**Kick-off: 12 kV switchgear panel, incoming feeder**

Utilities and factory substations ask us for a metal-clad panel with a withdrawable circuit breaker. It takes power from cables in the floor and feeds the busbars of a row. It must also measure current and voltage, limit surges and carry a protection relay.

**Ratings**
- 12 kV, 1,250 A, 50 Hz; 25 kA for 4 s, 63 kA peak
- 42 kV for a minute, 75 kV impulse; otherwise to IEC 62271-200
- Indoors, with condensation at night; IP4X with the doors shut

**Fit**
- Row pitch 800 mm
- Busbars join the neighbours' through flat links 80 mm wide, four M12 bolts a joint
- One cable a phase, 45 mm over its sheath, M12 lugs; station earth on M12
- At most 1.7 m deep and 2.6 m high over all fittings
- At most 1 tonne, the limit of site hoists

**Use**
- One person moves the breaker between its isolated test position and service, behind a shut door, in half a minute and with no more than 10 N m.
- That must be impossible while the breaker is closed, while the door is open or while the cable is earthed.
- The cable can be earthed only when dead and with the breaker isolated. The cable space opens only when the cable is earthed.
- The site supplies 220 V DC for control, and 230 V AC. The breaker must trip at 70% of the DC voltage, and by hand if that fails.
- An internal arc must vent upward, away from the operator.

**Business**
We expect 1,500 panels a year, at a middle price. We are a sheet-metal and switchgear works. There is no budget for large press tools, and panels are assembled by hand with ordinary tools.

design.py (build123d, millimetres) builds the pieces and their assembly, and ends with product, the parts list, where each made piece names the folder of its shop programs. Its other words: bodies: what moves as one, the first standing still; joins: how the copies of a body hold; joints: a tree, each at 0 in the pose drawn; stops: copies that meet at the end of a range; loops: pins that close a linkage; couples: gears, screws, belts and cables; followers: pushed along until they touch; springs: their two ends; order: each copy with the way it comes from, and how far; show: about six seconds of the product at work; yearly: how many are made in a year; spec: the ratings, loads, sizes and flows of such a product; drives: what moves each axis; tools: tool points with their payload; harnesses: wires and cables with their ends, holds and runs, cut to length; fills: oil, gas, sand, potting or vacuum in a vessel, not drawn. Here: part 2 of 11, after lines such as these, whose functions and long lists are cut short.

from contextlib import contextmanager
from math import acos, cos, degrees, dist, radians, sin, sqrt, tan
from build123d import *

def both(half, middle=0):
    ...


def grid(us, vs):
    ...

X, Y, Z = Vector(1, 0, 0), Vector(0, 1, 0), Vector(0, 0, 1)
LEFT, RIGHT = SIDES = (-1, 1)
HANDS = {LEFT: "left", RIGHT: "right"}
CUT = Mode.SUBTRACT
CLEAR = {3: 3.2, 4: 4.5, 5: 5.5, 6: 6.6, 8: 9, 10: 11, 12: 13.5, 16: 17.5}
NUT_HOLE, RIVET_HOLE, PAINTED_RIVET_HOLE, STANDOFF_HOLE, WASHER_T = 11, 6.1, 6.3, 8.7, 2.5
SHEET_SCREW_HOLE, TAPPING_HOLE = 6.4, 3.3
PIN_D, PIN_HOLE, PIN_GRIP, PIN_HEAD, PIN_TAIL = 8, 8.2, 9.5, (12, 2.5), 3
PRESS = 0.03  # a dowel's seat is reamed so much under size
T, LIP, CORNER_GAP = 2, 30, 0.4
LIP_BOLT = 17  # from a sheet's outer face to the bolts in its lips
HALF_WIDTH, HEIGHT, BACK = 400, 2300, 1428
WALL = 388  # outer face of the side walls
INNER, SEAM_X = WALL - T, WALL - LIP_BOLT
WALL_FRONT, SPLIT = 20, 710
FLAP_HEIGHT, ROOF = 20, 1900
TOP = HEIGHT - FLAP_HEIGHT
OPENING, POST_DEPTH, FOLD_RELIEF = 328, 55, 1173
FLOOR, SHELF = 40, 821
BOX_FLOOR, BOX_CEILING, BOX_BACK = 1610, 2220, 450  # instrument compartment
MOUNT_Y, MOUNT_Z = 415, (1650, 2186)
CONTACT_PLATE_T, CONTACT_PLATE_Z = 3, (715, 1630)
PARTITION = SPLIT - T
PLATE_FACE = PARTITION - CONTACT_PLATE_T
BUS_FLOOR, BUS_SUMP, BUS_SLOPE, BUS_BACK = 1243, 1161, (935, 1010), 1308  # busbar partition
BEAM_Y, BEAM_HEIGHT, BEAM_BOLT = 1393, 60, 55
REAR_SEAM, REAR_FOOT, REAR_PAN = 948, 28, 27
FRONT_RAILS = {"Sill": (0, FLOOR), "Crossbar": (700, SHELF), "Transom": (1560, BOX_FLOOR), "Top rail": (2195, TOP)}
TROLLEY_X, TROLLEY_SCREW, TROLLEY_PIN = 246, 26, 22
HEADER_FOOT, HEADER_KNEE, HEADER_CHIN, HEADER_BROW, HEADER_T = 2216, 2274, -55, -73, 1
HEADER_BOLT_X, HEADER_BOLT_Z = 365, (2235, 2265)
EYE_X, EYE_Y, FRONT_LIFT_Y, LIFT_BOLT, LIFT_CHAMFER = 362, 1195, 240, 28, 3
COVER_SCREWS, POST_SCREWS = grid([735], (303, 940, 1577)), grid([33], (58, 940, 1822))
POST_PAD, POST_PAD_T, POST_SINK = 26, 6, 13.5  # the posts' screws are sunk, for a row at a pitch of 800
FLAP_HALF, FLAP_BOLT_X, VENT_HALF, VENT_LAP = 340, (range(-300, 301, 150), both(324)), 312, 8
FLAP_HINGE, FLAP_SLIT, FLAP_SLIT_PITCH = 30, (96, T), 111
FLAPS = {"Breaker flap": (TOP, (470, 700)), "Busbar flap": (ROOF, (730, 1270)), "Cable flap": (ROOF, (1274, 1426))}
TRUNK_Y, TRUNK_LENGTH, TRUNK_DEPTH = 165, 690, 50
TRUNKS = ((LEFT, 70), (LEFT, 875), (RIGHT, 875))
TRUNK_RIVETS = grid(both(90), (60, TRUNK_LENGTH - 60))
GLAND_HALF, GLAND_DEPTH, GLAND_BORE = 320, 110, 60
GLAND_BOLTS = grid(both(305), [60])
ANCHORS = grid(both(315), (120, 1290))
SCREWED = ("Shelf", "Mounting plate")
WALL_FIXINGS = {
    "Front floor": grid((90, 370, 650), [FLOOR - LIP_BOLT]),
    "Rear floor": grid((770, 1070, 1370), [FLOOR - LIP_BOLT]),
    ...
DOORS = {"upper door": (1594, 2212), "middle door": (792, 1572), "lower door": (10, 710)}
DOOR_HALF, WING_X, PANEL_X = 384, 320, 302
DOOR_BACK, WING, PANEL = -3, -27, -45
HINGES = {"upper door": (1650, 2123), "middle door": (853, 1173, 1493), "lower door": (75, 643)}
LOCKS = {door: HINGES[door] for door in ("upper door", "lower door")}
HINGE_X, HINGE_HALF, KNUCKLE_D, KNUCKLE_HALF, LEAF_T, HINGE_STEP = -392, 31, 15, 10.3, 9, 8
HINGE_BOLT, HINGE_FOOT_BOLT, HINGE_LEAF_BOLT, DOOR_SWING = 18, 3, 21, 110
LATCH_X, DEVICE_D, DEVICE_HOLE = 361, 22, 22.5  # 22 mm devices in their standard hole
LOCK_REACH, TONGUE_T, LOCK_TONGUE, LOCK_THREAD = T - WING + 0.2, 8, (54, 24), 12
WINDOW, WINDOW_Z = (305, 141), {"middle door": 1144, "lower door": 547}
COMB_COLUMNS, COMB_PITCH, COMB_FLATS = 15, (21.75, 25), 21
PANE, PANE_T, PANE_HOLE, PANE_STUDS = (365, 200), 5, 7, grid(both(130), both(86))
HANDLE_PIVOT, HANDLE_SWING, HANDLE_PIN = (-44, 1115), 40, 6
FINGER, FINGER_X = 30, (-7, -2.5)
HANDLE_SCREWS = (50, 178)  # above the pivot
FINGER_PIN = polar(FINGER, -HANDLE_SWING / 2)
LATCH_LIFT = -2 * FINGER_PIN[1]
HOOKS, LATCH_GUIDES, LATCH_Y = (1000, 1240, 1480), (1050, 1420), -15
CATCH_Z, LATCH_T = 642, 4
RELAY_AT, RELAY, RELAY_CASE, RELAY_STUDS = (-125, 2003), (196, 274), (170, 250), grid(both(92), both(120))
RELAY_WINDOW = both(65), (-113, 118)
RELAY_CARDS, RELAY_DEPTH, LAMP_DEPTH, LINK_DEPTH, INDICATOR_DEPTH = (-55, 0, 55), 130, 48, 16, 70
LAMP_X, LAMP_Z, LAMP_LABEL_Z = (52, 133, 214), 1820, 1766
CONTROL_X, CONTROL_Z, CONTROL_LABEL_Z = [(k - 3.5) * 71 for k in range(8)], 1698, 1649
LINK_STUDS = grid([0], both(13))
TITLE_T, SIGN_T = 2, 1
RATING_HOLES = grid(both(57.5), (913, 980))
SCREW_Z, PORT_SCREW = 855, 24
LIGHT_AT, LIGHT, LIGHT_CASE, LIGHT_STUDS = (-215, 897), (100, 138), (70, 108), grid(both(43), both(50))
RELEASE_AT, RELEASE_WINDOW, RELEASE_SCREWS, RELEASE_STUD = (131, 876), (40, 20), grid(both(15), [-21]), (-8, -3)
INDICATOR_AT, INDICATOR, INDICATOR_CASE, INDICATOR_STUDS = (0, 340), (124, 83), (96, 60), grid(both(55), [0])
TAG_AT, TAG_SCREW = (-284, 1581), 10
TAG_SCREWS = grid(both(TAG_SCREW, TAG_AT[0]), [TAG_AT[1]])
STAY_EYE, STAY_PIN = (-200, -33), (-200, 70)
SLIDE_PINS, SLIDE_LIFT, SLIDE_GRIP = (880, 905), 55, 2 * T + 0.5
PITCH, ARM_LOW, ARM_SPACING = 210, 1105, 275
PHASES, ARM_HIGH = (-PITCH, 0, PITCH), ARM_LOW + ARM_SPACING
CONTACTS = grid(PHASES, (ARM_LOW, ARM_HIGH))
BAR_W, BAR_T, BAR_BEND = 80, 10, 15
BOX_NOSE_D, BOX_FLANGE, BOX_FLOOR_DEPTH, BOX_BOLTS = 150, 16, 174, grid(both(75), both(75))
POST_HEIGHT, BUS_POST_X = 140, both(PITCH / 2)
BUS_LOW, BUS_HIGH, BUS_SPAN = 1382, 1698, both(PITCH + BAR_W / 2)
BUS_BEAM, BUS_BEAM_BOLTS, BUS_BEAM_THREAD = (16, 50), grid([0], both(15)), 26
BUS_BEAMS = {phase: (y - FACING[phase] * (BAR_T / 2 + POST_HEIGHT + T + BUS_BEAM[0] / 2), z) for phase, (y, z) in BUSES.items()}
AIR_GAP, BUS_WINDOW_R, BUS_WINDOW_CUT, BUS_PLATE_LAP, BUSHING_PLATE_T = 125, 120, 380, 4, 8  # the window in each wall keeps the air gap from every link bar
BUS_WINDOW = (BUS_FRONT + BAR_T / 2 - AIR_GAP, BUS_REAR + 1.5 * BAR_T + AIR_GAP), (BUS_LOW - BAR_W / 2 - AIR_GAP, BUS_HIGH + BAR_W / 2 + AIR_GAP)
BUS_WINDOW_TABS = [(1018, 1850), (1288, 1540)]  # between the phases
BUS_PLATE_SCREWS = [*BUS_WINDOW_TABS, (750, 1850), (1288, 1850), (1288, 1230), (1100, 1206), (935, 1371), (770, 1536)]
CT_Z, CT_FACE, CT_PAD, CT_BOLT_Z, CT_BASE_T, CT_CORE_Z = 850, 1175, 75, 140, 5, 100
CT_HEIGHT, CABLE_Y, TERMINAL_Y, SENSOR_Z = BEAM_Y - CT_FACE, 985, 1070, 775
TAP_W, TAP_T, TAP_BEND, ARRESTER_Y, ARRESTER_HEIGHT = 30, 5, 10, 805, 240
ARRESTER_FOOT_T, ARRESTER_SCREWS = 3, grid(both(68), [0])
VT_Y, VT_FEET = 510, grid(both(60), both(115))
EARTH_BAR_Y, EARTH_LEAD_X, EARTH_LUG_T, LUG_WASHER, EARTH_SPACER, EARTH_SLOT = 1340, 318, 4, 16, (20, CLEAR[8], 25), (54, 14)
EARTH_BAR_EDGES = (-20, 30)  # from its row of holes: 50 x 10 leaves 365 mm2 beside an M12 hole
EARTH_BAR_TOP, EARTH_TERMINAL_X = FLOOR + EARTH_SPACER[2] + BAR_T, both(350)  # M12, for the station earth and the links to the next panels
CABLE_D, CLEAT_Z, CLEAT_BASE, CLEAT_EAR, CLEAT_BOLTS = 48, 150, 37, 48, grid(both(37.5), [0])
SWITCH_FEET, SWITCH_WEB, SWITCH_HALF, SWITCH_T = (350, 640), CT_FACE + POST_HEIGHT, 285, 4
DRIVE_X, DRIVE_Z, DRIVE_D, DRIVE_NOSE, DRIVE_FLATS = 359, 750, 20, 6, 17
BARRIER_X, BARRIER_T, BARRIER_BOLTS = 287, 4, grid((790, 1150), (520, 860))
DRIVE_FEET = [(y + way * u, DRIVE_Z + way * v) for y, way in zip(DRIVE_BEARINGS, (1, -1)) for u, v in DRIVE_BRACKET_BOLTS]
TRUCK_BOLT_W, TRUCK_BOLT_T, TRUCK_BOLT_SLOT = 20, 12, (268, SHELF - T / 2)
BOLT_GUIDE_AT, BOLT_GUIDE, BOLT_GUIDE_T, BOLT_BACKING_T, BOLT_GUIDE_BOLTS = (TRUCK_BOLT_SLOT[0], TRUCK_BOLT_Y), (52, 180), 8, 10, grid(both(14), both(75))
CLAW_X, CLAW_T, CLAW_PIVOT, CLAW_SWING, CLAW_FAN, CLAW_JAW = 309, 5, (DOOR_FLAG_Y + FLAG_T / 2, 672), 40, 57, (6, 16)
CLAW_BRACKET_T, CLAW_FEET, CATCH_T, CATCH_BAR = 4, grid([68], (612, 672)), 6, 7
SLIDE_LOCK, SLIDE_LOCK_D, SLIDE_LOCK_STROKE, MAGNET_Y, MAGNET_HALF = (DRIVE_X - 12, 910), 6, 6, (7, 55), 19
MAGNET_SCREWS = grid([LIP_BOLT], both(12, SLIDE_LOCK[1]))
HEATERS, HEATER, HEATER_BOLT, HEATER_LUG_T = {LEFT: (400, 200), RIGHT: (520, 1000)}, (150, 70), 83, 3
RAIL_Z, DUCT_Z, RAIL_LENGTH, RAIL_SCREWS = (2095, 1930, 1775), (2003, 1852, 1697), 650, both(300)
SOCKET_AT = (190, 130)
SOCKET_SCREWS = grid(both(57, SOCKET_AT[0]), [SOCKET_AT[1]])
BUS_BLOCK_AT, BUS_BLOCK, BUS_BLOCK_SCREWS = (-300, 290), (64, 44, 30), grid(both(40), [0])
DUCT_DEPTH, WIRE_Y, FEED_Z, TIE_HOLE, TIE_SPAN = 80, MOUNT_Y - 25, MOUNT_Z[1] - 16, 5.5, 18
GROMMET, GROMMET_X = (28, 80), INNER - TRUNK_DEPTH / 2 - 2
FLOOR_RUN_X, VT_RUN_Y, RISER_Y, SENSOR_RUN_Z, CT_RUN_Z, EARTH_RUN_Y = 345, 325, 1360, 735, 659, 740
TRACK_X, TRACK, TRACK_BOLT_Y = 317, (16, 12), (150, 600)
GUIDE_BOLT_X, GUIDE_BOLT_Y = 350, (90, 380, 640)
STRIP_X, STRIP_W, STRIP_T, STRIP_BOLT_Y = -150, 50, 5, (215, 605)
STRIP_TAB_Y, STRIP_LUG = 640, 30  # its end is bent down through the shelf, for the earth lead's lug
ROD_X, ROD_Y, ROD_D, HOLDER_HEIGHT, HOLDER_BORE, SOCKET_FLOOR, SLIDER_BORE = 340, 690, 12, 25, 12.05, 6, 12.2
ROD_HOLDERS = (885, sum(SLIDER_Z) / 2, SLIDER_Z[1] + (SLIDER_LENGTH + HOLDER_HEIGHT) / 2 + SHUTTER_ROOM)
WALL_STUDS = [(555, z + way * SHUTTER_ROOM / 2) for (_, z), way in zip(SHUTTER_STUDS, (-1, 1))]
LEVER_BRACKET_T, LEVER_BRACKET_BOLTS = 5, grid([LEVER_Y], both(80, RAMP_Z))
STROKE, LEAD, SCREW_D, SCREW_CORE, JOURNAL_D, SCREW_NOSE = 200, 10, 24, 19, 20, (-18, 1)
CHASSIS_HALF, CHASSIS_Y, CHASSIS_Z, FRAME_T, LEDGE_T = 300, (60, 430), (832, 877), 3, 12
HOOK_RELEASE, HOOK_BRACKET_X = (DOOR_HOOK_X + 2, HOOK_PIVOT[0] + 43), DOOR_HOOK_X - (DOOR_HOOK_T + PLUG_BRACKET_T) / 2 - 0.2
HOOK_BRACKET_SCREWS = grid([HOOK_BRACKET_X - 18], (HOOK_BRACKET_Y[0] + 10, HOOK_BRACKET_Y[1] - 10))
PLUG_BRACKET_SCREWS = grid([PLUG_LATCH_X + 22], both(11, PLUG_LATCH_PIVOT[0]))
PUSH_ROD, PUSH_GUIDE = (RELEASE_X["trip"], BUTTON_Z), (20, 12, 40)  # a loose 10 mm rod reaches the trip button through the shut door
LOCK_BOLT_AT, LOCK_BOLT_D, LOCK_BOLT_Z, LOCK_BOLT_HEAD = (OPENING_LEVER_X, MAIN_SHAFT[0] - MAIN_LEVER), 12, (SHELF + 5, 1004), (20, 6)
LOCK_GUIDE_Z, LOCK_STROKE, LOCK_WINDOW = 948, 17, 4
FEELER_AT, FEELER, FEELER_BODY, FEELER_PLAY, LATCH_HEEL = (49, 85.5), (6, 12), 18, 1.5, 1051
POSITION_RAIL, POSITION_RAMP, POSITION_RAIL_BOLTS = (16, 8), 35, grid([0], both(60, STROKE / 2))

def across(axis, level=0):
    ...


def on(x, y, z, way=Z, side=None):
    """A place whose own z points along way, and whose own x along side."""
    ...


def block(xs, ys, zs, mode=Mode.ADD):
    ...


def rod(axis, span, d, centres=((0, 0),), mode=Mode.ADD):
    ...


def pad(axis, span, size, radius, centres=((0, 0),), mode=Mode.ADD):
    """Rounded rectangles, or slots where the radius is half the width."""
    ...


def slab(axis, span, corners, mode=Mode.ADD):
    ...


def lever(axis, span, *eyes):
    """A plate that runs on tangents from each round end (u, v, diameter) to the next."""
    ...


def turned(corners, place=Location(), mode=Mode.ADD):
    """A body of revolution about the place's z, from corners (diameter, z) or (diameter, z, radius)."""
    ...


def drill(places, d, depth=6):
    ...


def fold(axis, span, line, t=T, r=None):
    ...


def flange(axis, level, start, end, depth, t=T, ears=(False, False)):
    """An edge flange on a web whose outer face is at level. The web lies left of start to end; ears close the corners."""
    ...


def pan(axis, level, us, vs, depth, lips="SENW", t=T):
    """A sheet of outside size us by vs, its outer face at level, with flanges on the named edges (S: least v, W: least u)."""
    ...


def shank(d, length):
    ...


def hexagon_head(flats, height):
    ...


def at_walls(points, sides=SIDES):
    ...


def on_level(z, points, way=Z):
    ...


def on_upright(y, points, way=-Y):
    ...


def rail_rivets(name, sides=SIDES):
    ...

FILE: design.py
def flap_bolts(name, edge):
    """edge 0: the steel bolts in rivet nuts at the front; 1: the nylon screws at the rear."""
    level, (front, rear) = FLAPS[name]
    return on_level(level, grid(FLAP_BOLT_X[edge], [(front + 15, rear - 20)[edge]]))


def roof_bolts(level, edge):
    return [place for name, (height, _) in FLAPS.items() if height == level for place in flap_bolts(name, edge)]


def trunk_place(side, foot):
    return on(side * INNER, TRUNK_Y, foot, -X * side, -Y * side)


BEAM_LEVELS = (*both(CT_BOLT_Z, CT_Z), *SWITCH_FEET)
BEAM_RIVETS = grid([BEAM_Y + LIP_BOLT], both(12))
BEAM_NUTS = on_upright(BEAM_Y, [(x + dx, 0) for x in PHASES for dx in both(BEAM_BOLT)])
BEAM_ENDS = [(y, level + z) for level in BEAM_LEVELS for y, z in BEAM_RIVETS]
LIFTS = ((FRONT_LIFT_Y, TOP), (EYE_Y, ROOF))
LIFT_BOLTS = [(y, level - LIP_BOLT) for middle, level in LIFTS for y in both(LIFT_BOLT, middle)]
SEAM_LOW, SEAM_PLATE, SEAM_HIGH = (on_upright(SPLIT, grid(both(SEAM_X), levels)) for levels in ((120, 380, 640), (900, 1130, 1360, 1590), (1650, 1840)))
VENT_BOLTS = on_upright(PARTITION, grid(both(SEAM_X), (1960, 2200)))
LID_BOLTS = on_level(TOP, grid(both(260), (50, 430)))
REAR_UPPER_BOLTS = on_upright(BACK, grid(both(SEAM_X), (1050, 1445, 1840)), Y)
REAR_LOWER_BOLTS = on_upright(BACK, grid(both(SEAM_X), (100, 490, 880)), Y)
HEADER_BOLTS = on_upright(0, grid(both(HEADER_BOLT_X), HEADER_BOLT_Z), Y)
GLAND_PLACES = [on(0, CABLE_Y, FLOOR, Z, X * side) for side in SIDES]
GLAND_FIXING = [place * Pos(*point) for place in GLAND_PLACES for point in GLAND_BOLTS]
BUS_LIP_BOLTS = on_upright(PARTITION, grid(both(PITCH / 2), [BUS_FLOOR - LIP_BOLT]))
GUIDE_BOLTS = on_level(SHELF, grid(both(GUIDE_BOLT_X), GUIDE_BOLT_Y))
EARTH_BAR_BOLTS = on_level(FLOOR, grid((-294, -60, 195), [EARTH_BAR_Y]))
VT_BOLTS = on_level(FLOOR, [(x + dx, VT_Y + dy) for x in PHASES for dx, dy in VT_FEET])
ARRESTER_FIXING = on_level(FLOOR, [(x + dx, ARRESTER_Y + dy) for x in PHASES for dx, dy in ARRESTER_SCREWS])


def wall_ties(side, along, points):
    return [(f"{'Front' if y < SPLIT else 'Rear'} wall {HANDS[side]}", on(side * INNER, y, z, -X * side, along)) for y, z in points]


def floor_ties(along, points):
    return [("Front floor" if y < SPLIT else "Rear floor", on(x, y, FLOOR, Z, along)) for x, y in points]


def post_tie(z):
    return [("Post left", on(-OPENING, LIP - 6, z, X, Z))]


# A cable tie passes two holes in a sheet, or one hole and the edge. Its place has x along the bundle.
TIES = {
    "feed": [("Mounting plate", place) for place in on_upright(MOUNT_Y, grid((-230, -130), [FEED_Z]))],
    "upper door": wall_ties(LEFT, Y, [(310, DUCT_Z[1])]) + wall_ties(LEFT, Z, [(240, 1990)]) + post_tie(2050),
    "middle door": post_tie(1510),
    "lower door": post_tie(560),
    "left exit": wall_ties(LEFT, Y, [(290, DUCT_Z[2])]),
    "right exit": wall_ties(RIGHT, Y, [(290, DUCT_Z[2])]),
    "upper trunk": wall_ties(LEFT, Z, grid([TRUNK_Y], (1450, 1200, 950))),
    "lower trunk": wall_ties(LEFT, Z, grid([TRUNK_Y], (650, 400, 150))),
    "right trunk": wall_ties(RIGHT, Z, grid([TRUNK_Y], (1450, 1200, 950))),
    "heater": wall_ties(RIGHT, Y, grid((250, 440), [SHELF + 20])),
    "sensor wall": wall_ties(LEFT, Y, grid((300, 560), [SENSOR_Z])),
    "sensors": [("Contact plate", place) for place in on_upright(PLATE_FACE, grid((-290, *both(PITCH / 2)), [SENSOR_RUN_Z]))],
    "VTs": floor_ties(X, grid((-280, *both(PITCH / 2)), [VT_RUN_Y])),
    "floor": floor_ties(Y, grid([-FLOOR_RUN_X], (460, 680, 900, 1120))),
    "riser": wall_ties(LEFT, Y, [(1260, 130)]) + wall_ties(LEFT, Z, grid([RISER_Y], (260, 560))),
    "CTs": [("Switch frame", place) for place in on_upright(SWITCH_WEB, grid(both(PITCH / 2), [CT_RUN_Z]))],
    "earth drop": wall_ties(LEFT, Z, grid([STRIP_BOLT_Y[1]], (650, 420, 190))),
    "arresters": floor_ties(X, grid(both(PITCH / 2), [EARTH_RUN_Y])),
    "earth floor": floor_ties(Y, grid([FLOOR_RUN_X], (900, 1120))),
}
GROMMETS = {"Front floor": [Pos(-GROMMET_X, TRUNK_Y, FLOOR)], "Rear floor": [on(300, EARTH_BAR_Y + 50, FLOOR, Z, Y)],
            "Shelf": [Pos(-GROMMET_X, TRUNK_Y, SHELF)], "Instrument floor": on_level(BOX_FLOOR, grid(both(GROMMET_X), [TRUNK_Y])),
            "Instrument ceiling": [on(BUS_BLOCK_AT[0], WIRE_Y, BOX_CEILING, Z, Y)]}


def wiring_holes(sheet):
    if ties := [place for route in TIES.values() for name, place in route if name == sheet]:
        drill([place * Pos(0, v) for place in ties for v in both(TIE_SPAN / 2)], TIE_HOLE)
    for place in GROMMETS.get(sheet, []):
        with BuildSketch(place) as slot:
            SlotOverall(*GROMMET[::-1], rotation=90)
        extrude(slot.sketch, -T, mode=CUT)


def fixing_holes(member):
    drill(at_walls(WALL_FIXINGS[member]), SHEET_SCREW_HOLE if member in SCREWED else RIVET_HOLE)
    wiring_holes(member)


def wall_holes(side, ys):
    """The holes in the wall of that side, between two depths."""
    rivets = [point for member, points in WALL_FIXINGS.items() if member not in SCREWED for point in points] + BEAM_ENDS
    rivets += [(TRUNK_Y + u, foot + v) for hand, foot in TRUNKS if hand == side for u, v in TRUNK_RIVETS]
    bolts = [point for member in SCREWED for point in WALL_FIXINGS[member]] + LIFT_BOLTS + BARRIER_BOLTS * (side == RIGHT)
    bolts += [point for beam in BUS_BEAMS.values() for point in around(beam, BUS_BEAM_BOLTS)]
    heater = grid(both(HEATER_BOLT, HEATERS[side][0]), [HEATERS[side][1]])
    for d, points in ((RIVET_HOLE, rivets), (CLEAR[8], bolts), (CLEAR[6], (DRIVE_FEET + CLAW_FEET) * (side == RIGHT)), (CLEAR[5], LEVER_BRACKET_BOLTS), (STANDOFF_HOLE, COVER_SCREWS + POST_SCREWS),
                      (TAPPING_HOLE, heater), (SHEET_SCREW_HOLE, BUS_PLATE_SCREWS), (5, WALL_STUDS * (side == LEFT))):
        if mine := [point for point in points if ys[0] < point[0] < ys[1]]:
            drill(at_walls(mine, [side]), d)


def front_wall(side):
    with BuildPart() as wall:
        pan(X, side * WALL, (WALL_FRONT, SPLIT), (0, TOP), -side * LIP, "E")
        wall_holes(side, (0, SPLIT))
        wiring_holes(f"Front wall {HANDS[side]}")
        drill(SEAM_LOW, RIVET_HOLE)
        drill(SEAM_PLATE + SEAM_HIGH, CLEAR[8])
        drill(VENT_BOLTS, SHEET_SCREW_HOLE)
        pad(Y, both(4, SPLIT), (36, 26), 13, [(DRIVE_X - 5, DRIVE_Z)], CUT)
    return wall.part


def make_front_wall_left():
    return front_wall(LEFT)


def make_front_wall_right():
    return front_wall(RIGHT)


def rear_wall(side):
    with BuildPart() as wall:
        pan(X, side * WALL, (SPLIT, BACK), (0, ROOF), -side * LIP, "EW")
        wiring_holes(f"Rear wall {HANDS[side]}")
        drill(SEAM_LOW, RIVET_HOLE)
        drill(SEAM_PLATE + SEAM_HIGH + REAR_UPPER_BOLTS + REAR_LOWER_BOLTS, NUT_HOLE)
        (front, rear), (low, high), r = *BUS_WINDOW, BUS_WINDOW_R
        slab(X, (side * WALL, side * INNER), [(front, low + BUS_WINDOW_CUT, r), (front + BUS_WINDOW_CUT, low, r), (rear, low, r), (rear, high, r), (front, high, r)], CUT)
        rod(X, (side * WALL, side * INNER), 50, BUS_WINDOW_TABS)
        wall_holes(side, (SPLIT, BACK))
        pad(X, (side * WALL, side * INNER), EARTH_SLOT, 2, [(EARTH_BAR_Y + sum(EARTH_BAR_EDGES) / 2, EARTH_BAR_TOP + BAR_T / 2)], CUT)
        if side == RIGHT:
            pad(Y, both(4, SPLIT), (36, 26), 13, [(DRIVE_X - 5, DRIVE_Z)], CUT)
    return wall.part


def make_rear_wall_left():
    return rear_wall(LEFT)


def make_rear_wall_right():
    return rear_wall(RIGHT)


def end_cover(side):
    front, foot, rear, step = POST_DEPTH + 1 + 2 * T, 2 * T, BACK - 2 * T, SPLIT + T - 2 * T
    low, high, relief = ROOF + FLAP_HEIGHT - 2 * T, HEIGHT - 2 * T, 14
    with BuildPart() as cover:
        slab(X, (side * HALF_WIDTH, side * (HALF_WIDTH - T)), [(front, foot), (rear, foot), (rear, low), (step, low), (step, high), (front, high)])
        for start, end, ears in (((front, foot), (rear, foot), (1, 1)), ((rear, foot), (rear, low), (1, 1)), ((rear, low), (step + relief, low), (1, 0)),
                                 ((step, low + relief), (step, high), (0, 1)), ((step, high), (front, high), (1, 1)), ((front, high), (front, foot), (1, 1))):
            flange(X, side * HALF_WIDTH, start, end, side * (WALL - HALF_WIDTH), ears=ears)
        pad(X, (side * WALL, side * HALF_WIDTH), (4 * T, T), T, grid((front - 1.5 * T, rear + 1.5 * T), [FOLD_RELIEF]), CUT)  # reliefs in the long folds
        drill(at_walls(COVER_SCREWS, [side]), CLEAR[6], 20)
    return cover.part


def make_end_cover_left():
    return end_cover(LEFT)


def make_end_cover_right():
    return end_cover(RIGHT)


def make_front_floor():
    with BuildPart() as floor:
        pan(Z, FLOOR, both(INNER), (LIP, PARTITION), -FLOOR)
        fixing_holes("Front floor")
        drill(VT_BOLTS, SHEET_SCREW_HOLE)
        drill(on_level(FLOOR, ANCHORS), 14)
    return floor.part


def make_rear_floor():
    with BuildPart() as floor:
        pan(Z, FLOOR, both(INNER), (SPLIT + T, BACK - T), -FLOOR)
        pad(Z, both(T, FLOOR), (2 * GLAND_HALF - 60, 2 * GLAND_DEPTH - 60), 15, [(0, CABLE_Y)], CUT)
        fixing_holes("Rear floor")
        drill(GLAND_FIXING + EARTH_BAR_BOLTS + ARRESTER_FIXING, SHEET_SCREW_HOLE)
        drill(on_level(FLOOR, ANCHORS), 14)
        drill(on_level(FLOOR, grid(PHASES, [ARRESTER_Y])), 24)
    return floor.part


def make_gland_plate():
    with BuildPart() as plate:  # one half of the split cable entry
        slab(Z, (0, T), [(-GLAND_HALF, 0.25), (GLAND_HALF, 0.25), (GLAND_HALF, GLAND_DEPTH, 5), (-GLAND_HALF, GLAND_DEPTH, 5)])
        rod(Z, (0, T), GLAND_BORE, grid(PHASES, [0]), CUT)
        rod(Z, (0, T), CLEAR[8], GLAND_BOLTS, CUT)
    return plate.part


def make_cable_grommet():
    with BuildPart() as grommet:  # cut to the cable's size on site
        turned([(54, -3), (70, -3), (70, 0), (GLAND_BORE, 0), (GLAND_BORE, T), (70, T), (70, 5), (58, 5), (26, 45), (0, 45), (0, 42), (22, 42), (54, 2)])
    return grommet.part


def make_cleat_rail():
    web, foot, top = CABLE_Y + CLEAT_BASE + FRAME_T / 2, FLOOR + T + FRAME_T / 2, CLEAT_Z + 35
    with BuildPart() as rail:
        fold(X, both(GLAND_HALF), [(CABLE_Y + GLAND_DEPTH - 10, foot), (web, foot), (web, top), (web + 24, top)], FRAME_T)
        drill(GLAND_FIXING[2:] + on_upright(web, [point for x in PHASES for point in around((x, CLEAT_Z), CLEAT_BOLTS)]), CLEAR[8])
    return rail.part


def make_cable_cleat():
    top = 2 * CLEAT_BASE
    with BuildPart() as cleat:
        slab(Y, both(28), [(-52, 0), (52, 0), (52, CLEAT_EAR, 3), (27, CLEAT_EAR), (25, top, 14), (-25, top, 14), (-27, CLEAT_EAR), (-52, CLEAT_EAR, 3)])
        rod(Y, both(28), CABLE_D, [(0, CLEAT_BASE)], CUT)
        rod(Z, (0, CLEAT_EAR), CLEAR[8], CLEAT_BOLTS, CUT)
    return cleat.part


def make_shelf():
    with BuildPart() as shelf:
        pan(Z, SHELF, both(INNER), (LIP, PLATE_FACE), -LIP)
        fixing_holes("Shelf")
        drill(GUIDE_BOLTS, SHEET_SCREW_HOLE)
        drill(on_level(SHELF, grid(both(TRACK_X), TRACK_BOLT_Y) + grid([STRIP_X], STRIP_BOLT_Y)), CLEAR[6])
        drill(on_level(SHELF, around(FEELER_AT, POSITION_RAIL_BOLTS)), CLEAR[6])
        pad(Z, both(T, SHELF), (STRIP_W + 2, 2 * STRIP_T + 2), 1, [(STRIP_X, STRIP_TAB_Y)], CUT)
        pad(Z, both(T, SHELF), (LOCK_BOLT_D + 2, LOCK_BOLT_D + 2 + LOCK_WINDOW), LOCK_BOLT_D, around(LOCK_BOLT_AT, grid([0], (LOCK_WINDOW / 2, STROKE - LOCK_WINDOW / 2))), CUT)
        pad(Z, both(T, SHELF), (TRUCK_BOLT_W + 3, TRUCK_BOLT_T + 2), 1, [BOLT_GUIDE_AT], CUT)
        drill(on_level(SHELF, around(BOLT_GUIDE_AT, BOLT_GUIDE_BOLTS)), CLEAR[8])
    return shelf.part


def make_instrument_floor():
    with BuildPart() as floor:
        pan(Z, BOX_FLOOR, both(INNER), (LIP, BOX_BACK), -LIP)
        fixing_holes("Instrument floor")
        pad(Z, both(T, BOX_FLOOR), (90, 40), 6, [SOCKET_AT], CUT)
        drill(on_level(BOX_FLOOR, SOCKET_SCREWS + PLUG_BRACKET_SCREWS + HOOK_BRACKET_SCREWS), CLEAR[5])
        drill(on_level(BOX_FLOOR, [STAY_PIN]), PIN_HOLE)
        drill(on_level(BOX_FLOOR, [HOOK_RELEASE]), SHEET_SCREW_HOLE)
    return floor.part


def make_instrument_ceiling():
    with BuildPart() as ceiling:  # floor of the control bus duct
        pan(Z, BOX_CEILING, both(INNER), (LIP, BOX_BACK), -LIP)
        fixing_holes("Instrument ceiling")
        drill(on_level(BOX_CEILING, around(BUS_BLOCK_AT, BUS_BLOCK_SCREWS)), TAPPING_HOLE)
    return ceiling.part


def make_instrument_back():
    half, foot, head = INNER - 2 * T, BOX_FLOOR - LIP, TOP - LIP - 2
    with BuildPart() as back:
        block(both(half), (BOX_BACK, BOX_BACK + T), (foot, head))
        block(both(half - T), (BOX_BACK, BOX_BACK + T), (head, TOP - T))
        flange(Y, BOX_BACK, (half, foot), (half, head), LIP)
        flange(Y, BOX_BACK, (-half, head), (-half, foot), LIP)
        fixing_holes("Instrument back")
    return back.part


def make_contact_plate():
    span = (PLATE_FACE, PARTITION)
    with BuildPart() as plate:  # non-magnetic, as it surrounds single phases
        block(both(INNER - T), span, CONTACT_PLATE_Z)
        rod(Y, span, BOX_NOSE_D + 2, CONTACTS, CUT)
        rod(Y, span, SHEET_SCREW_HOLE, [(x + u, z + v) for x, z in CONTACTS for u, v in BOX_BOLTS], CUT)
        rod(Y, span, CLEAR[6], grid(both(ROD_X), ROD_HOLDERS), CUT)
        rod(Y, span, DRIVE_D + 1, [(DRIVE_X, DRIVE_Z)], CUT)
        rod(Y, span, CLEAR[12], grid(PHASES, [SENSOR_Z]), CUT)
        drill(SEAM_PLATE + BUS_LIP_BOLTS, CLEAR[8])
        wiring_holes("Contact plate")
    return plate.part


def make_upper_partition():
    with BuildPart() as partition:
        block(both(INNER - T), (PARTITION - T, PARTITION), (CONTACT_PLATE_Z[1], TOP))
        drill(SEAM_HIGH + VENT_BOLTS, CLEAR[8])
        drill(on_upright(PARTITION, grid(BUS_POST_X, [BUS_HIGH])), CLEAR[12])
    return partition.part


def make_busbar_partition():
    half, front = INNER - 2 * T, PARTITION + 2 * T
    lips = [BUS_SUMP + 30, *(z for level in (BUS_LOW, BUS_HIGH) for z in both(BUS_BEAM[1] / 2 + 3, level)), ROOF - LIP - 5]  # they leave room for the beams
    with BuildPart() as partition:
        fold(X, both(half - T), [(front, BUS_FLOOR - 1), (BUS_SLOPE[0], BUS_FLOOR - 1), (BUS_SLOPE[1], BUS_SUMP - 1), (BUS_BACK + 1, BUS_SUMP - 1), (BUS_BACK + 1, ROOF - T)])
        flange(Z, BUS_FLOOR, (LIP - INNER, front), (INNER - LIP, front), -LIP)
        for axis, level, (start, end), depth in ((Z, BUS_FLOOR, (front + 30, BUS_SLOPE[0] - 20), -LIP), (Z, BUS_SUMP, (BUS_SLOPE[1] + 20, BUS_BACK - 30), -LIP),
                                                 *((Y, BUS_BACK, span, LIP) for span in zip(lips[::2], lips[1::2]))):
            slab(axis, (level, level + T * depth / LIP), [(-half, start), (half, start), (half, end), (-half, end)])
            flange(axis, level, (half, start), (half, end), depth)
            flange(axis, level, (-half, end), (-half, start), depth)
        fixing_holes("Busbar partition")
        drill(BUS_LIP_BOLTS, SHEET_SCREW_HOLE)
        drill(on_upright(BUS_BACK, grid(BUS_POST_X, (BUS_LOW, BUS_HIGH))), CLEAR[12])
    return partition.part


def make_cross_beam():
    with BuildPart() as beam:
        pan(Y, BEAM_Y, both(INNER), both(BEAM_HEIGHT / 2), LIP)
        drill(BEAM_NUTS, NUT_HOLE)
        drill(at_walls(BEAM_RIVETS), RIVET_HOLE)
    return beam.part


def roof_holes(name, level, lift_y):
    fixing_holes(name)
    drill(roof_bolts(level, 0), NUT_HOLE)
    drill(roof_bolts(level, 1), 4)
    drill(at_walls(grid(both(LIFT_BOLT, lift_y), [level - LIP_BOLT])), CLEAR[8])
    drill(on_level(level, grid(both(EYE_X), [lift_y])), CLEAR[16])
    for front, rear in (span for height, span in FLAPS.values() if height == level):
        pad(Z, both(T, level), (2 * VENT_HALF, rear - front - FLAP_HINGE - 2 * VENT_LAP), 10, [(0, (front + FLAP_HINGE + rear) / 2)], CUT)


def make_top_plate():
    with BuildPart() as plate:
        pan(Z, TOP, both(INNER), (LIP, PARTITION - T), -LIP)
        roof_holes("Top plate", TOP, FRONT_LIFT_Y)
        drill(LID_BOLTS, SHEET_SCREW_HOLE)
        pad(Z, both(T, TOP), (2 * VENT_HALF, 340), 10, [(0, (LIP + BOX_BACK) / 2)], CUT)
    return plate.part


def make_roof():
    front, rear, half = PARTITION + 2 * T, BACK - 2 * T, INNER - LIP
    with BuildPart() as roof:
        pan(Z, ROOF, both(INNER), (front + T, rear - T), -LIP, "EW")
        block(both(half), (front, rear), (ROOF - T, ROOF))
        flange(Z, ROOF, (-half, front), (half, front), -LIP)
        flange(Z, ROOF, (half, rear), (-half, rear), -LIP)
        roof_holes("Roof", ROOF, EYE_Y)
    return roof.part


def relief_flap(name):
    """An arc breaks its two nylon screws and folds it up along the row of slits: the smallest flap at 0.3 bar."""
    level, (front, rear) = FLAPS[name]
    with BuildPart() as flap:
        pan(Z, level, both(FLAP_HALF), (front + FLAP_HINGE + VENT_LAP, rear), FLAP_HEIGHT, "EW")
        block(both(FLAP_HALF - 3 * T), (front, rear), (level, level + T))
        pad(Z, (level, level + T), FLAP_SLIT, T, [((k - 2.5) * FLAP_SLIT_PITCH, front + FLAP_HINGE) for k in range(6)], CUT)
        drill(flap_bolts(name, 0), CLEAR[8])
        drill(flap_bolts(name, 1), CLEAR[4])
    return flap.part


def make_breaker_flap():
    return relief_flap("Breaker flap")


def make_busbar_flap():
    return relief_flap("Busbar flap")


def make_cable_flap():
    return relief_flap("Cable flap")


def make_duct_lid():
    with BuildPart() as lid:  # its ears cap the posts
        block(both(INNER), (2 * T, BOX_BACK), (TOP, TOP + T))
        block(both(HALF_WIDTH - T - 0.5), (2 * T, POST_DEPTH), (TOP, TOP + T))
        pad(Z, (TOP, TOP + T), (2 * T, 2 * (LIP + T)), T, grid(both(OPENING + T / 2), [0]), CUT)
        drill(LID_BOLTS, CLEAR[8])
        drill(on_level(TOP, grid(both(EYE_X), [FRONT_LIFT_Y])), CLEAR[16])
    return lid.part


def make_lifting_block():
    reach = INNER - T - EYE_X
    with BuildPart() as lifting_block:
        slab(Y, both(LIFT_BOLT + 12), [(-18, 0), (-18, -30), (reach, -30), (reach, -LIFT_CHAMFER), (reach - LIFT_CHAMFER, 0)])
        Hole(8)
        rod(X, (-18, reach), 8, grid(both(LIFT_BOLT), [T - LIP_BOLT]), CUT)
    return lifting_block.part


def make_eye_bolt():
    with BuildPart() as eye:  # DIN 580 M16
        turned([(0, 0), (35, 0), (35, 6), (22, 13), (0, 13)])
        shank(16, 27)
        with Locations(on(0, 0, 31, X)):
            Torus(24.5, 7)
    return eye.part


def make_rear_upper_cover():
    with BuildPart() as cover:
        pad(Y, (BACK, BACK + T), (2 * WALL, ROOF - REAR_SEAM - 1), 3, [(0, (ROOF + REAR_SEAM + 1) / 2)])
        drill(REAR_UPPER_BOLTS, CLEAR[8])
    return cover.part


def make_rear_lower_cover():
    with BuildPart() as cover:
        pan(Y, BACK + REAR_PAN, both(HALF_WIDTH - 2 * T), (REAR_FOOT, REAR_SEAM), -REAR_PAN)
        drill(REAR_LOWER_BOLTS, CLEAR[8], 2 * REAR_PAN)
    return cover.part


def make_trunking():
    with BuildPart() as trunking:  # steel cover of the control wiring
        fold(Y, (0, TRUNK_LENGTH), [(-105, 1), (-72, 1), (-72, TRUNK_DEPTH - 1), (72, TRUNK_DEPTH - 1), (72, 1), (105, 1)])
        rod(Z, (0, T), RIVET_HOLE, TRUNK_RIVETS, CUT)
    return trunking.part


def post(side):
    face = (0, T)
    with BuildPart() as upright:
        fold(Z, (0, HEIGHT), [(side * (OPENING + 1), LIP), (side * (OPENING + 1), 1), (side * (HALF_WIDTH - 1), 1), (side * (HALF_WIDTH - 1), POST_DEPTH)])
        pad(Y, (0, 2.5 * T), (5 * T, 2 * T), 0.5, grid((side * OPENING, side * HALF_WIDTH), [FOLD_RELIEF]), CUT)  # reliefs in the long folds
        drill([place for name in FRONT_RAILS for place in rail_rivets(name, [side])], PAINTED_RIVET_HOLE)
        drill(HEADER_BOLTS, CLEAR[8])
        drill(at_walls(POST_SCREWS, [side]), POST_SINK + 0.5, 20)
        wiring_holes(f"Post {HANDS[side]}")
        if side == LEFT:
            rod(Y, face, CLEAR[5], [(HINGE_X + HINGE_FOOT_BOLT, z) for levels in HINGES.values() for level in levels for z in both(HINGE_BOLT, level)], CUT)
        else:
            pad(Y, face, (LOCK_TONGUE[1] + 4, LOCK_TONGUE[0] + 4), 14, [(LATCH_X, z) for levels in LOCKS.values() for z in levels], CUT)
            pad(Y, face, (8, 40), 2, [(LATCH_X, z + 19) for z in HOOKS], CUT)
            rod(Y, face, SLIDE_LOCK_D + 0.6, [SLIDE_LOCK], CUT)
            rod(X, (OPENING, OPENING + T), CLEAR[5], MAGNET_SCREWS, CUT)
            rod(Y, face, 30, [(DRIVE_X, DRIVE_Z)], CUT)
            rod(Y, face, PIN_HOLE, grid([DRIVE_X], SLIDE_PINS), CUT)
    return upright.part


def make_post_left():
    return post(LEFT)


def make_post_right():
    return post(RIGHT)


def make_post_pad():
    with BuildPart() as post_pad:
        pad(Z, (-POST_PAD_T, 0), (POST_PAD, POST_PAD), 3)
        CounterSinkHole(CLEAR[6] / 2, POST_SINK / 2, counter_sink_angle=90)
    return post_pad.part


def front_rail(name, *holes):
    with BuildPart() as rail:
        pan(Y, 0, both(OPENING), FRONT_RAILS[name], LIP)
        drill(rail_rivets(name), PAINTED_RIVET_HOLE)
        for d, points in holes:
            rod(Y, (0, T), d, points, CUT)
    return rail.part


TROLLEY_HOLES = grid(both(TROLLEY_X), [DRIVE_Z])
TROLLEY_SCREWS = [(x + dx, z) for x, z in TROLLEY_HOLES for dx in both(TROLLEY_SCREW)]


def make_sill():
    return front_rail("Sill")


def make_crossbar():
    return front_rail("Crossbar", (TROLLEY_PIN, TROLLEY_HOLES), (CLEAR[6], TROLLEY_SCREWS))


def make_transom():
    return front_rail("Transom", (TAPPING_HOLE, TAG_SCREWS))


def make_top_rail():
    return front_rail("Top rail")


def make_trolley_socket():
    with BuildPart() as socket:  # takes a locating pin of the transfer trolley
        block(both(35), both(17.5), (-25, 0))
        rod(Z, (-21, 0), TROLLEY_PIN, mode=CUT)
        rod(Z, (-25, 0), 6, grid(both(TROLLEY_SCREW), [0]), CUT)
    return socket.part

def make_bonding_plate():
    with BuildPart() as plate:
        pad(Z, (0, T), (80, 20), 2)
        rod(Z, (0, T), CLEAR[4], grid(both(TAG_SCREW), [0]), CUT)
    return plate.part


def make_header():
    pitch, count, rows = 13, 60, (2280, 2285.5, 2291)
    foot, head = HEADER_FOOT + HEADER_T / 2, HEIGHT - HEADER_T / 2
    with BuildPart() as header:
        fold(X, both(HALF_WIDTH), [(0, foot), (HEADER_CHIN, foot), (HEADER_BROW, HEADER_KNEE), (HEADER_BROW, head), (0, head)], HEADER_T)
        rod(Y, both(T, HEADER_BROW), 4, [((k - (count - row % 2) / 2) * pitch, z) for row, z in enumerate(rows) for k in range(count + 1 - row % 2)], CUT)
    return header.part


def header_end(side):
    foot, head = HEADER_FOOT + HEADER_T, HEIGHT - HEADER_T
    with BuildPart() as end:
        slab(X, (side * HALF_WIDTH, side * (HALF_WIDTH - T)), [(-2 * T, foot), (-2 * T, head), (HEADER_BROW + 0.6, head, 2), (HEADER_BROW + 0.6, HEADER_KNEE, 2), (HEADER_CHIN + 0.5, foot, 2)])
        flange(X, side * HALF_WIDTH, (-2 * T, foot), (-2 * T, head), -side * 50)
        drill(HEADER_BOLTS, SHEET_SCREW_HOLE)
    return end.part


def make_header_end_left():
    return header_end(LEFT)


def make_header_end_right():
    return header_end(RIGHT)


# Doors. A fitting's own z points out of the door, from its face.

SKIN, WING_SKIN = (PANEL, PANEL + T), (WING, WING + T)


def around(centre, points):
    return [(centre[0] + u, centre[1] + v) for u, v in points]


def door_skin(door):
    half = [(DOOR_HALF - 1, DOOR_BACK), (DOOR_HALF - 1, WING + 1), (WING_X, WING + 1), (PANEL_X, PANEL + 1)]
    fold(Z, DOORS[door], [(-x, y) for x, y in half] + half[::-1])
    rod(Y, WING_SKIN, CLEAR[5], [(HINGE_X + HINGE_LEAF_BOLT, z) for level in HINGES[door] for z in both(HINGE_BOLT, level)], CUT)
    if door in LOCKS:
        rod(Y, WING_SKIN, DEVICE_HOLE, grid([LATCH_X], LOCKS[door]), CUT)
    if door in WINDOW_Z:
        with BuildSketch(across(Y, PANEL).shift_origin((0, PANEL, WINDOW_Z[door]))) as comb:
            columns = range(-(COMB_COLUMNS // 2), COMB_COLUMNS // 2 + 1)
            with Locations(*[(k * COMB_PITCH[0], (row + k % 2 / 2) * COMB_PITCH[1]) for k in columns for row in range(-3, 4 - k % 2)]):
                RegularPolygon(COMB_FLATS / 2, 6, major_radius=False)
            RectangleRounded(*WINDOW, 10, mode=Mode.INTERSECT)
        extrude(comb.sketch, T, dir=Y, mode=CUT)


def instrument_cutout(at, case, studs):
    pad(Y, SKIN, (case[0] + 1, case[1] + 1), 1, [at], CUT)
    rod(Y, SKIN, CLEAR[4], around(at, studs), CUT)


def make_upper_door():
    with BuildPart() as door:
        door_skin("upper door")
        instrument_cutout(RELAY_AT, RELAY_CASE, RELAY_STUDS)
        rod(Y, SKIN, DEVICE_HOLE, grid(LAMP_X, [LAMP_Z]) + grid(CONTROL_X[4:], [CONTROL_Z]), CUT)
        rod(Y, SKIN, 7.5, [point for x in CONTROL_X[:4] for point in around((x, CONTROL_Z), LINK_STUDS)], CUT)
    return door.part


def make_middle_door():
    with BuildPart() as door:
        door_skin("middle door")
        instrument_cutout(LIGHT_AT, LIGHT_CASE, LIGHT_STUDS)
        rod(Y, SKIN, 34.5, [(0, SCREW_Z)], CUT)
        rod(Y, SKIN, CLEAR[4], RATING_HOLES, CUT)
        rod(Y, SKIN, 4, grid(both(PORT_SCREW), [SCREW_Z]), CUT)
        pad(Y, SKIN, RELEASE_WINDOW, 1, [RELEASE_AT], CUT)
        rod(Y, SKIN, CLEAR[5], around(RELEASE_AT, RELEASE_SCREWS), CUT)
        pad(Y, WING_SKIN, (8, 34), 2, [(LATCH_X - 4.5, HANDLE_PIVOT[1])], CUT)
        rod(Y, SKIN, CLEAR[12], [PUSH_ROD], CUT)
        rod(Y, WING_SKIN, CLEAR[6], [(LATCH_X, HANDLE_PIVOT[1] + z) for z in HANDLE_SCREWS], CUT)
    return door.part


def make_lower_door():
    with BuildPart() as door:
        door_skin("lower door")
        instrument_cutout(INDICATOR_AT, INDICATOR_CASE, INDICATOR_STUDS)
    return door.part


def make_door_cap():
    half = [(DOOR_HALF - T, DOOR_BACK), (DOOR_HALF - T, WING + T, 2 * T), (WING_X - 0.5, WING + T, 2 * T), (PANEL_X - 0.5, PANEL + T, 2 * T)]
    with BuildPart() as cap:
        slab(Z, (0, T), [(-x, *rest) for x, *rest in half] + half[::-1])
    return cap.part


def make_pane():
    with BuildPart() as pane:
        pad(Z, (0, PANE_T), PANE, 8)
        rod(Z, (0, PANE_T), PANE_HOLE, PANE_STUDS, CUT)
    return pane.part


def window_frame(hole):
    with BuildPart() as frame:
        pad(Z, (0, T), PANE, 8)
        pad(Z, (0, T), (WINDOW[0] + 4, WINDOW[1] + 4), 10, mode=CUT)
        rod(Z, (0, T), hole, PANE_STUDS, CUT)
    return frame.part


def make_pane_seat():
    return window_frame(5)


def make_pane_frame():
    return window_frame(CLEAR[5])


def make_flush_stud():
    with BuildPart() as stud:
        turned([(0, 0), (5, 0), (5, 14.4), (3.8, 15), (0, 15)])
    return stud.part


def make_hinge_foot():
    with BuildPart() as foot:
        block(both(KNUCKLE_D / 2), (HINGE_STEP, -WING), both(HINGE_HALF))
        block(both(5), (0, HINGE_STEP), both(KNUCKLE_HALF))
        rod(Z, both(KNUCKLE_HALF), KNUCKLE_D)
        rod(Z, both(HINGE_HALF + 1), 6)
        rod(Y, (-WING - 12, -WING), 5, grid([HINGE_FOOT_BOLT], both(HINGE_BOLT)), CUT)
    return foot.part


def make_hinge_leaf():
    heel = -(HINGE_STEP + LEAF_T * cos(radians(DOOR_SWING))) / sin(radians(DOOR_SWING))  # meets the foot when the door is wide open
    with BuildPart() as leaf:
        slab(Y, (-LEAF_T, 0), [(0, -HINGE_HALF), (33, -HINGE_HALF, 4), (33, HINGE_HALF, 4), (0, HINGE_HALF)])
        slab(Z, both(HINGE_HALF), [(0, 0), (heel, 0), (heel, -LEAF_T), (0, -LEAF_T)])
        rod(Z, both(HINGE_HALF), KNUCKLE_D)
        block(both(HINGE_STEP), both(LEAF_T), both(KNUCKLE_HALF + 0.2), CUT)
        Hole(3.05)
        rod(Y, (-7.5, 0), 5, grid([HINGE_LEAF_BOLT], both(HINGE_BOLT)), CUT)
    return leaf.part


def make_stay_lug():
    foot = PANEL + T - STAY_EYE[1]
    with BuildPart() as lug:
        slab(Z, (-T, 0), [(-90, foot), (90, foot), (90, foot + 6), (14, 12, 10), (-14, 12, 10), (-90, foot + 6)])
        Hole(PIN_HOLE / 2)
    return lug.part


def make_door_stay():
    knuckle = Vector(HINGE_X, WING)
    shut, wide = dist(STAY_EYE, STAY_PIN) - 4, ((Vector(STAY_EYE) - knuckle).rotate(Axis.Z, -DOOR_SWING) + knuckle - Vector(STAY_PIN)).length
    with BuildPart() as stay:  # the end of its slot stops the instrument door
        lever(Z, (0, T), (0, 0, 18), (0, wide, 24))
        pad(Z, (0, T), (PIN_HOLE, wide - shut + PIN_D), PIN_HOLE, [(0, (shut + wide) / 2)], CUT)
        Hole(PIN_HOLE / 2)
    return stay.part


def make_lock_body():
    with BuildPart() as body:
        turned([(14.2, -18), (DEVICE_D, -18), (DEVICE_D, 0), (31, 0), (31, 5, 3), (19, 5), (19, -4), (14.2, -4)])
    return body.part


def make_lock_spindle():
    with BuildPart() as spindle:
        turned([(0, -LOCK_REACH), (14, -LOCK_REACH), (14, -3.9), (18.6, -3.9), (18.6, -1), (6, -1), (6, 4.5), (0, 4.5)])
        block(both(6), both(1.2), (-1, 4))
        block(both(4), both(4), (-LOCK_REACH - TONGUE_T + 0.2, -LOCK_REACH))
        rod(Z, (-LOCK_REACH - TONGUE_T, LOCK_THREAD - LOCK_REACH), 6, mode=CUT)
    return spindle.part


def make_lock_tongue():
    (length, width), end = LOCK_TONGUE, 14
    with BuildPart() as tongue:  # it bears on the post at both sides of the slot, so that an arc's 3.2 kN pulls straight on the spindle
        lever(Z, (0, TONGUE_T), ((end - length) / 2, 0, end), (0, 0, width), ((length - end) / 2, 0, end))
        block(both(4.1), both(4.1), (0, TONGUE_T), CUT)
    return tongue.part


def make_lock_key():
    with BuildPart() as key:
        turned([(0, -1), (16, -1), (16, 12), (11, 16), (11, 24), (0, 24)])
        pad(X, both(2.5), (26, 18), 6, [(0, 27)])
        rod(Z, (-1, 4.5), 6, mode=CUT)
        block(both(6), both(1.2), (-1, 4), CUT)
    return key.part


def make_panel_nut():
    with BuildPart() as nut:
        hexagon_head(27, 5)
        Hole(DEVICE_D / 2)
    return nut.part


HANDLE_SEAT = WING - HANDLE_PIVOT[0]


def handle_base_casting():
    with BuildPart() as casting:  # origin on the pivot
        slab(X, both(14), [(HANDLE_SEAT, -20), (HANDLE_SEAT, 190), (HANDLE_SEAT - 8, 190, 3), (HANDLE_SEAT - 8, 18, 4), (-11, 12, 8), (-11, -20, 8)])
        pad(Y, (-12, HANDLE_SEAT), (14.6, 34), 2, mode=CUT)
        block(both(7.3), (-12, HANDLE_SEAT - 8), (0, 24), CUT)
    return casting.part


def make_handle_base():
    with BuildPart() as base:
        add(handle_base_casting())
        rod(X, both(14), HANDLE_PIN - PRESS, mode=CUT)
        rod(Y, (HANDLE_SEAT - 8, HANDLE_SEAT), 6, [(0, HANDLE_SCREWS[0])], CUT)
        rod(Y, (HANDLE_SEAT - 8, HANDLE_SEAT), CLEAR[6], [(0, HANDLE_SCREWS[1])], CUT)
    return base.part


def handle_casting():
    rest = HANDLE_SEAT - 8
    with BuildPart() as casting:  # origin on the pivot
        slab(X, both(13), [(-4, 22), (-16, 50, 40), (-16, 120, 40), (rest, 152), (rest, 164), (0, 164, 4), (-28, 124, 50), (-28, 48, 50), (-17, 22)])
        fillet([edge for face in casting.faces().filter_by(Axis.X) for edge in face.edges() if edge.center().Y < rest - 0.1 and edge.center().Z > 22.1], 3)
        lever(X, both(7), (0, 0, 18), (-11.5, 26, 10))
        lever(X, FINGER_X, (0, 0, 14), (*FINGER_PIN, 12))
    return casting.part


def make_handle():
    with BuildPart() as handle:
        add(handle_casting())
        rod(X, both(7), HANDLE_PIN + 0.1, mode=CUT)
        rod(X, both(7), HANDLE_PIN - PRESS, [FINGER_PIN], CUT)
    return handle.part


def make_latch_bar():
    plate = both(LATCH_T / 2)
    with BuildPart() as bar:
        pad(X, plate, (19, HOOKS[-1] - HOOKS[0] + 50), 3, [(LATCH_Y, (HOOKS[0] + HOOKS[-1]) / 2 + 8)])
        for z in HOOKS:
            slab(X, plate, [(LATCH_Y, z), (T + 0.2, z), (T + 0.2, z - 8), (T + 3, z - 14), (13, z - 14, 2), (13, z + 16, 5), (LATCH_Y, z + 16)])
        pad(X, plate, (PIN_HOLE, PIN_HOLE + LATCH_LIFT), PIN_HOLE / 2, [(LATCH_Y, z - LATCH_LIFT / 2) for z in LATCH_GUIDES], CUT)
        pad(X, plate, (14, LATCH_LIFT + 20), 3, [(WING + T, HANDLE_PIVOT[1] + z - LATCH_LIFT / 2) for z in HANDLE_SCREWS], CUT)
        pad(X, plate, (9, 6.2), 3.1, [(LATCH_Y, HANDLE_PIVOT[1] + FINGER_PIN[1])], CUT)
    return bar.part


def make_latch_lug():
    with BuildPart() as lug:
        slab(X, (0, LATCH_T), [(WING + T - LATCH_Y, -15), (9, -15, 4), (9, 15, 4), (WING + T - LATCH_Y, 15)])
        rod(X, (0, LATCH_T), PIN_HOLE, mode=CUT)
    return lug.part


def make_door_catch():
    (near, far), (left, right) = both(CATCH_BAR / 2, CLAW_PIVOT[0]), both(12.5, CLAW_X - 2)
    with BuildPart() as catch:
        slab(Z, both(CATCH_T / 2), [(PANEL_X - 44, PANEL + T), (PANEL_X - 4, PANEL + T), (right, 0, 20), (right, far, 3), (left, far, 3), (left, 20, 20)])
        pad(Z, both(CATCH_T / 2), (13, 34), 1.5, [(CLAW_X - 2, near - 17)], CUT)
    return catch.part


def instrument_case(bezel, height, case, depth, studs):
    with BuildPart(mode=Mode.PRIVATE) as front:
        pad(Z, (0, height), bezel, 6)
        fillet(front.edges().group_by(Axis.Z)[-1], 3)
    add(front.part)
    pad(Z, (-depth, 0), case, 2)
    rod(Z, (-10, 0), 4, studs)


def make_relay_case():
    with BuildPart() as case:
        instrument_case(RELAY, 12, RELAY_CASE, RELAY_DEPTH - 15, RELAY_STUDS)
        block(both(75), both(RELAY[1] / 2 - 3), (9, 12), CUT)
        pad(Z, (-RELAY_DEPTH, 0), (18, 200), 1, grid(RELAY_CARDS, [0]))  # terminals
    return case.part


def make_relay_fascia():
    with BuildPart() as fascia:
        block(both(75), both(RELAY[1] / 2 - 3), (9, 12.5))
        block(*RELAY_WINDOW, (9, 12.5), CUT)
    return fascia.part


def make_relay_screen():
    with BuildPart() as screen:
        block(*((low + 1.2, high - 1.2) for low, high in RELAY_WINDOW), (9, 11))
    return screen.part


def make_lamp():
    with BuildPart() as lamp:
        turned([(0, -LAMP_DEPTH), (20, -LAMP_DEPTH), (20, -20), (DEVICE_D, -20), (DEVICE_D, 0), (30, 0), (30, 4), (27, 4), (27, 13, 4), (0, 13)])
    return lamp.part


def make_label_holder():
    with BuildPart() as holder:
        pad(Z, (0, 3.5), (56, 22), 6)
        chamfer(holder.edges().group_by(Axis.Z)[-1], 1)
        pad(Z, (2, 3.5), (45, 12), 1, mode=CUT)
    return holder.part


def make_label_card():
    with BuildPart() as card:
        pad(Z, (2, 3), (45, 12), 1)
    return card.part


def make_trip_link():
    with BuildPart() as link:
        pad(Z, (0, 6), (17, 44), 6)
        pad(Z, (6, 10), (9, 34), 4.5)
        for _, v in grid([0], both(9)):
            turned([(0, 10), (13, 10), (12, 22, 2), (0, 22)], Pos(0, v, 0))
        rod(Z, (-T + 0.2, 0), 7.2, LINK_STUDS)
        rod(Z, (-LINK_DEPTH, 0), 4, LINK_STUDS)
    return link.part


def make_link_nut():
    with BuildPart() as nut:
        hexagon_head(12, 6)
        Hole(2)
    return nut.part


def make_selector_frame():
    with BuildPart() as frame:
        pad(Z, (0, 6), (52, 52), 6)
        pad(Z, (4, 6), (45, 45), 3, mode=CUT)
        rod(Z, (-14, 0), DEVICE_D)
        Hole(4.05)
    return frame.part


def make_selector_dial():
    with BuildPart() as dial:
        pad(Z, (4, 5.5), (45, 45), 3)
        Hole(5)
    return dial.part


def make_selector_cells():
    with BuildPart() as cells:
        pad(Z, (-70, -9), (40, 40), 4)
        for k in range(4):
            pad(Z, (-26 - 13 * k, -16 - 13 * k), (46, 46), 8)
        rod(Z, (-14, -9), DEVICE_D, mode=CUT)
    return cells.part


def make_selector_knob():
    with BuildPart() as knob:
        slab(Z, (6, 26), [(-5, -17, 3), (5, -17, 3), (3, 24, 2), (-3, 24, 2)])
        fillet(knob.edges().group_by(Axis.Z)[-1], 1.5)
        turned([(0, -13), (8, -13), (8, 5.6), (28, 5.6), (26, 15, 3), (0, 15)])
    return knob.part


def make_title_plate():
    half = [(259, 0, 1), (259, -16, 3), (238, -28, 8), (156, -28, 8), (130, -44, 8)]
    with BuildPart() as plate:
        slab(Z, (0, TITLE_T), half + [(-u, *rest) for u, *rest in half[::-1]])
    return plate.part


def sign_plate(size):
    with BuildPart() as plate:
        pad(Z, (0, SIGN_T), size, 10)
    return plate.part


def make_warning_plate():
    return sign_plate((118, 171))


def make_mimic_plate():
    return sign_plate((124, 185))
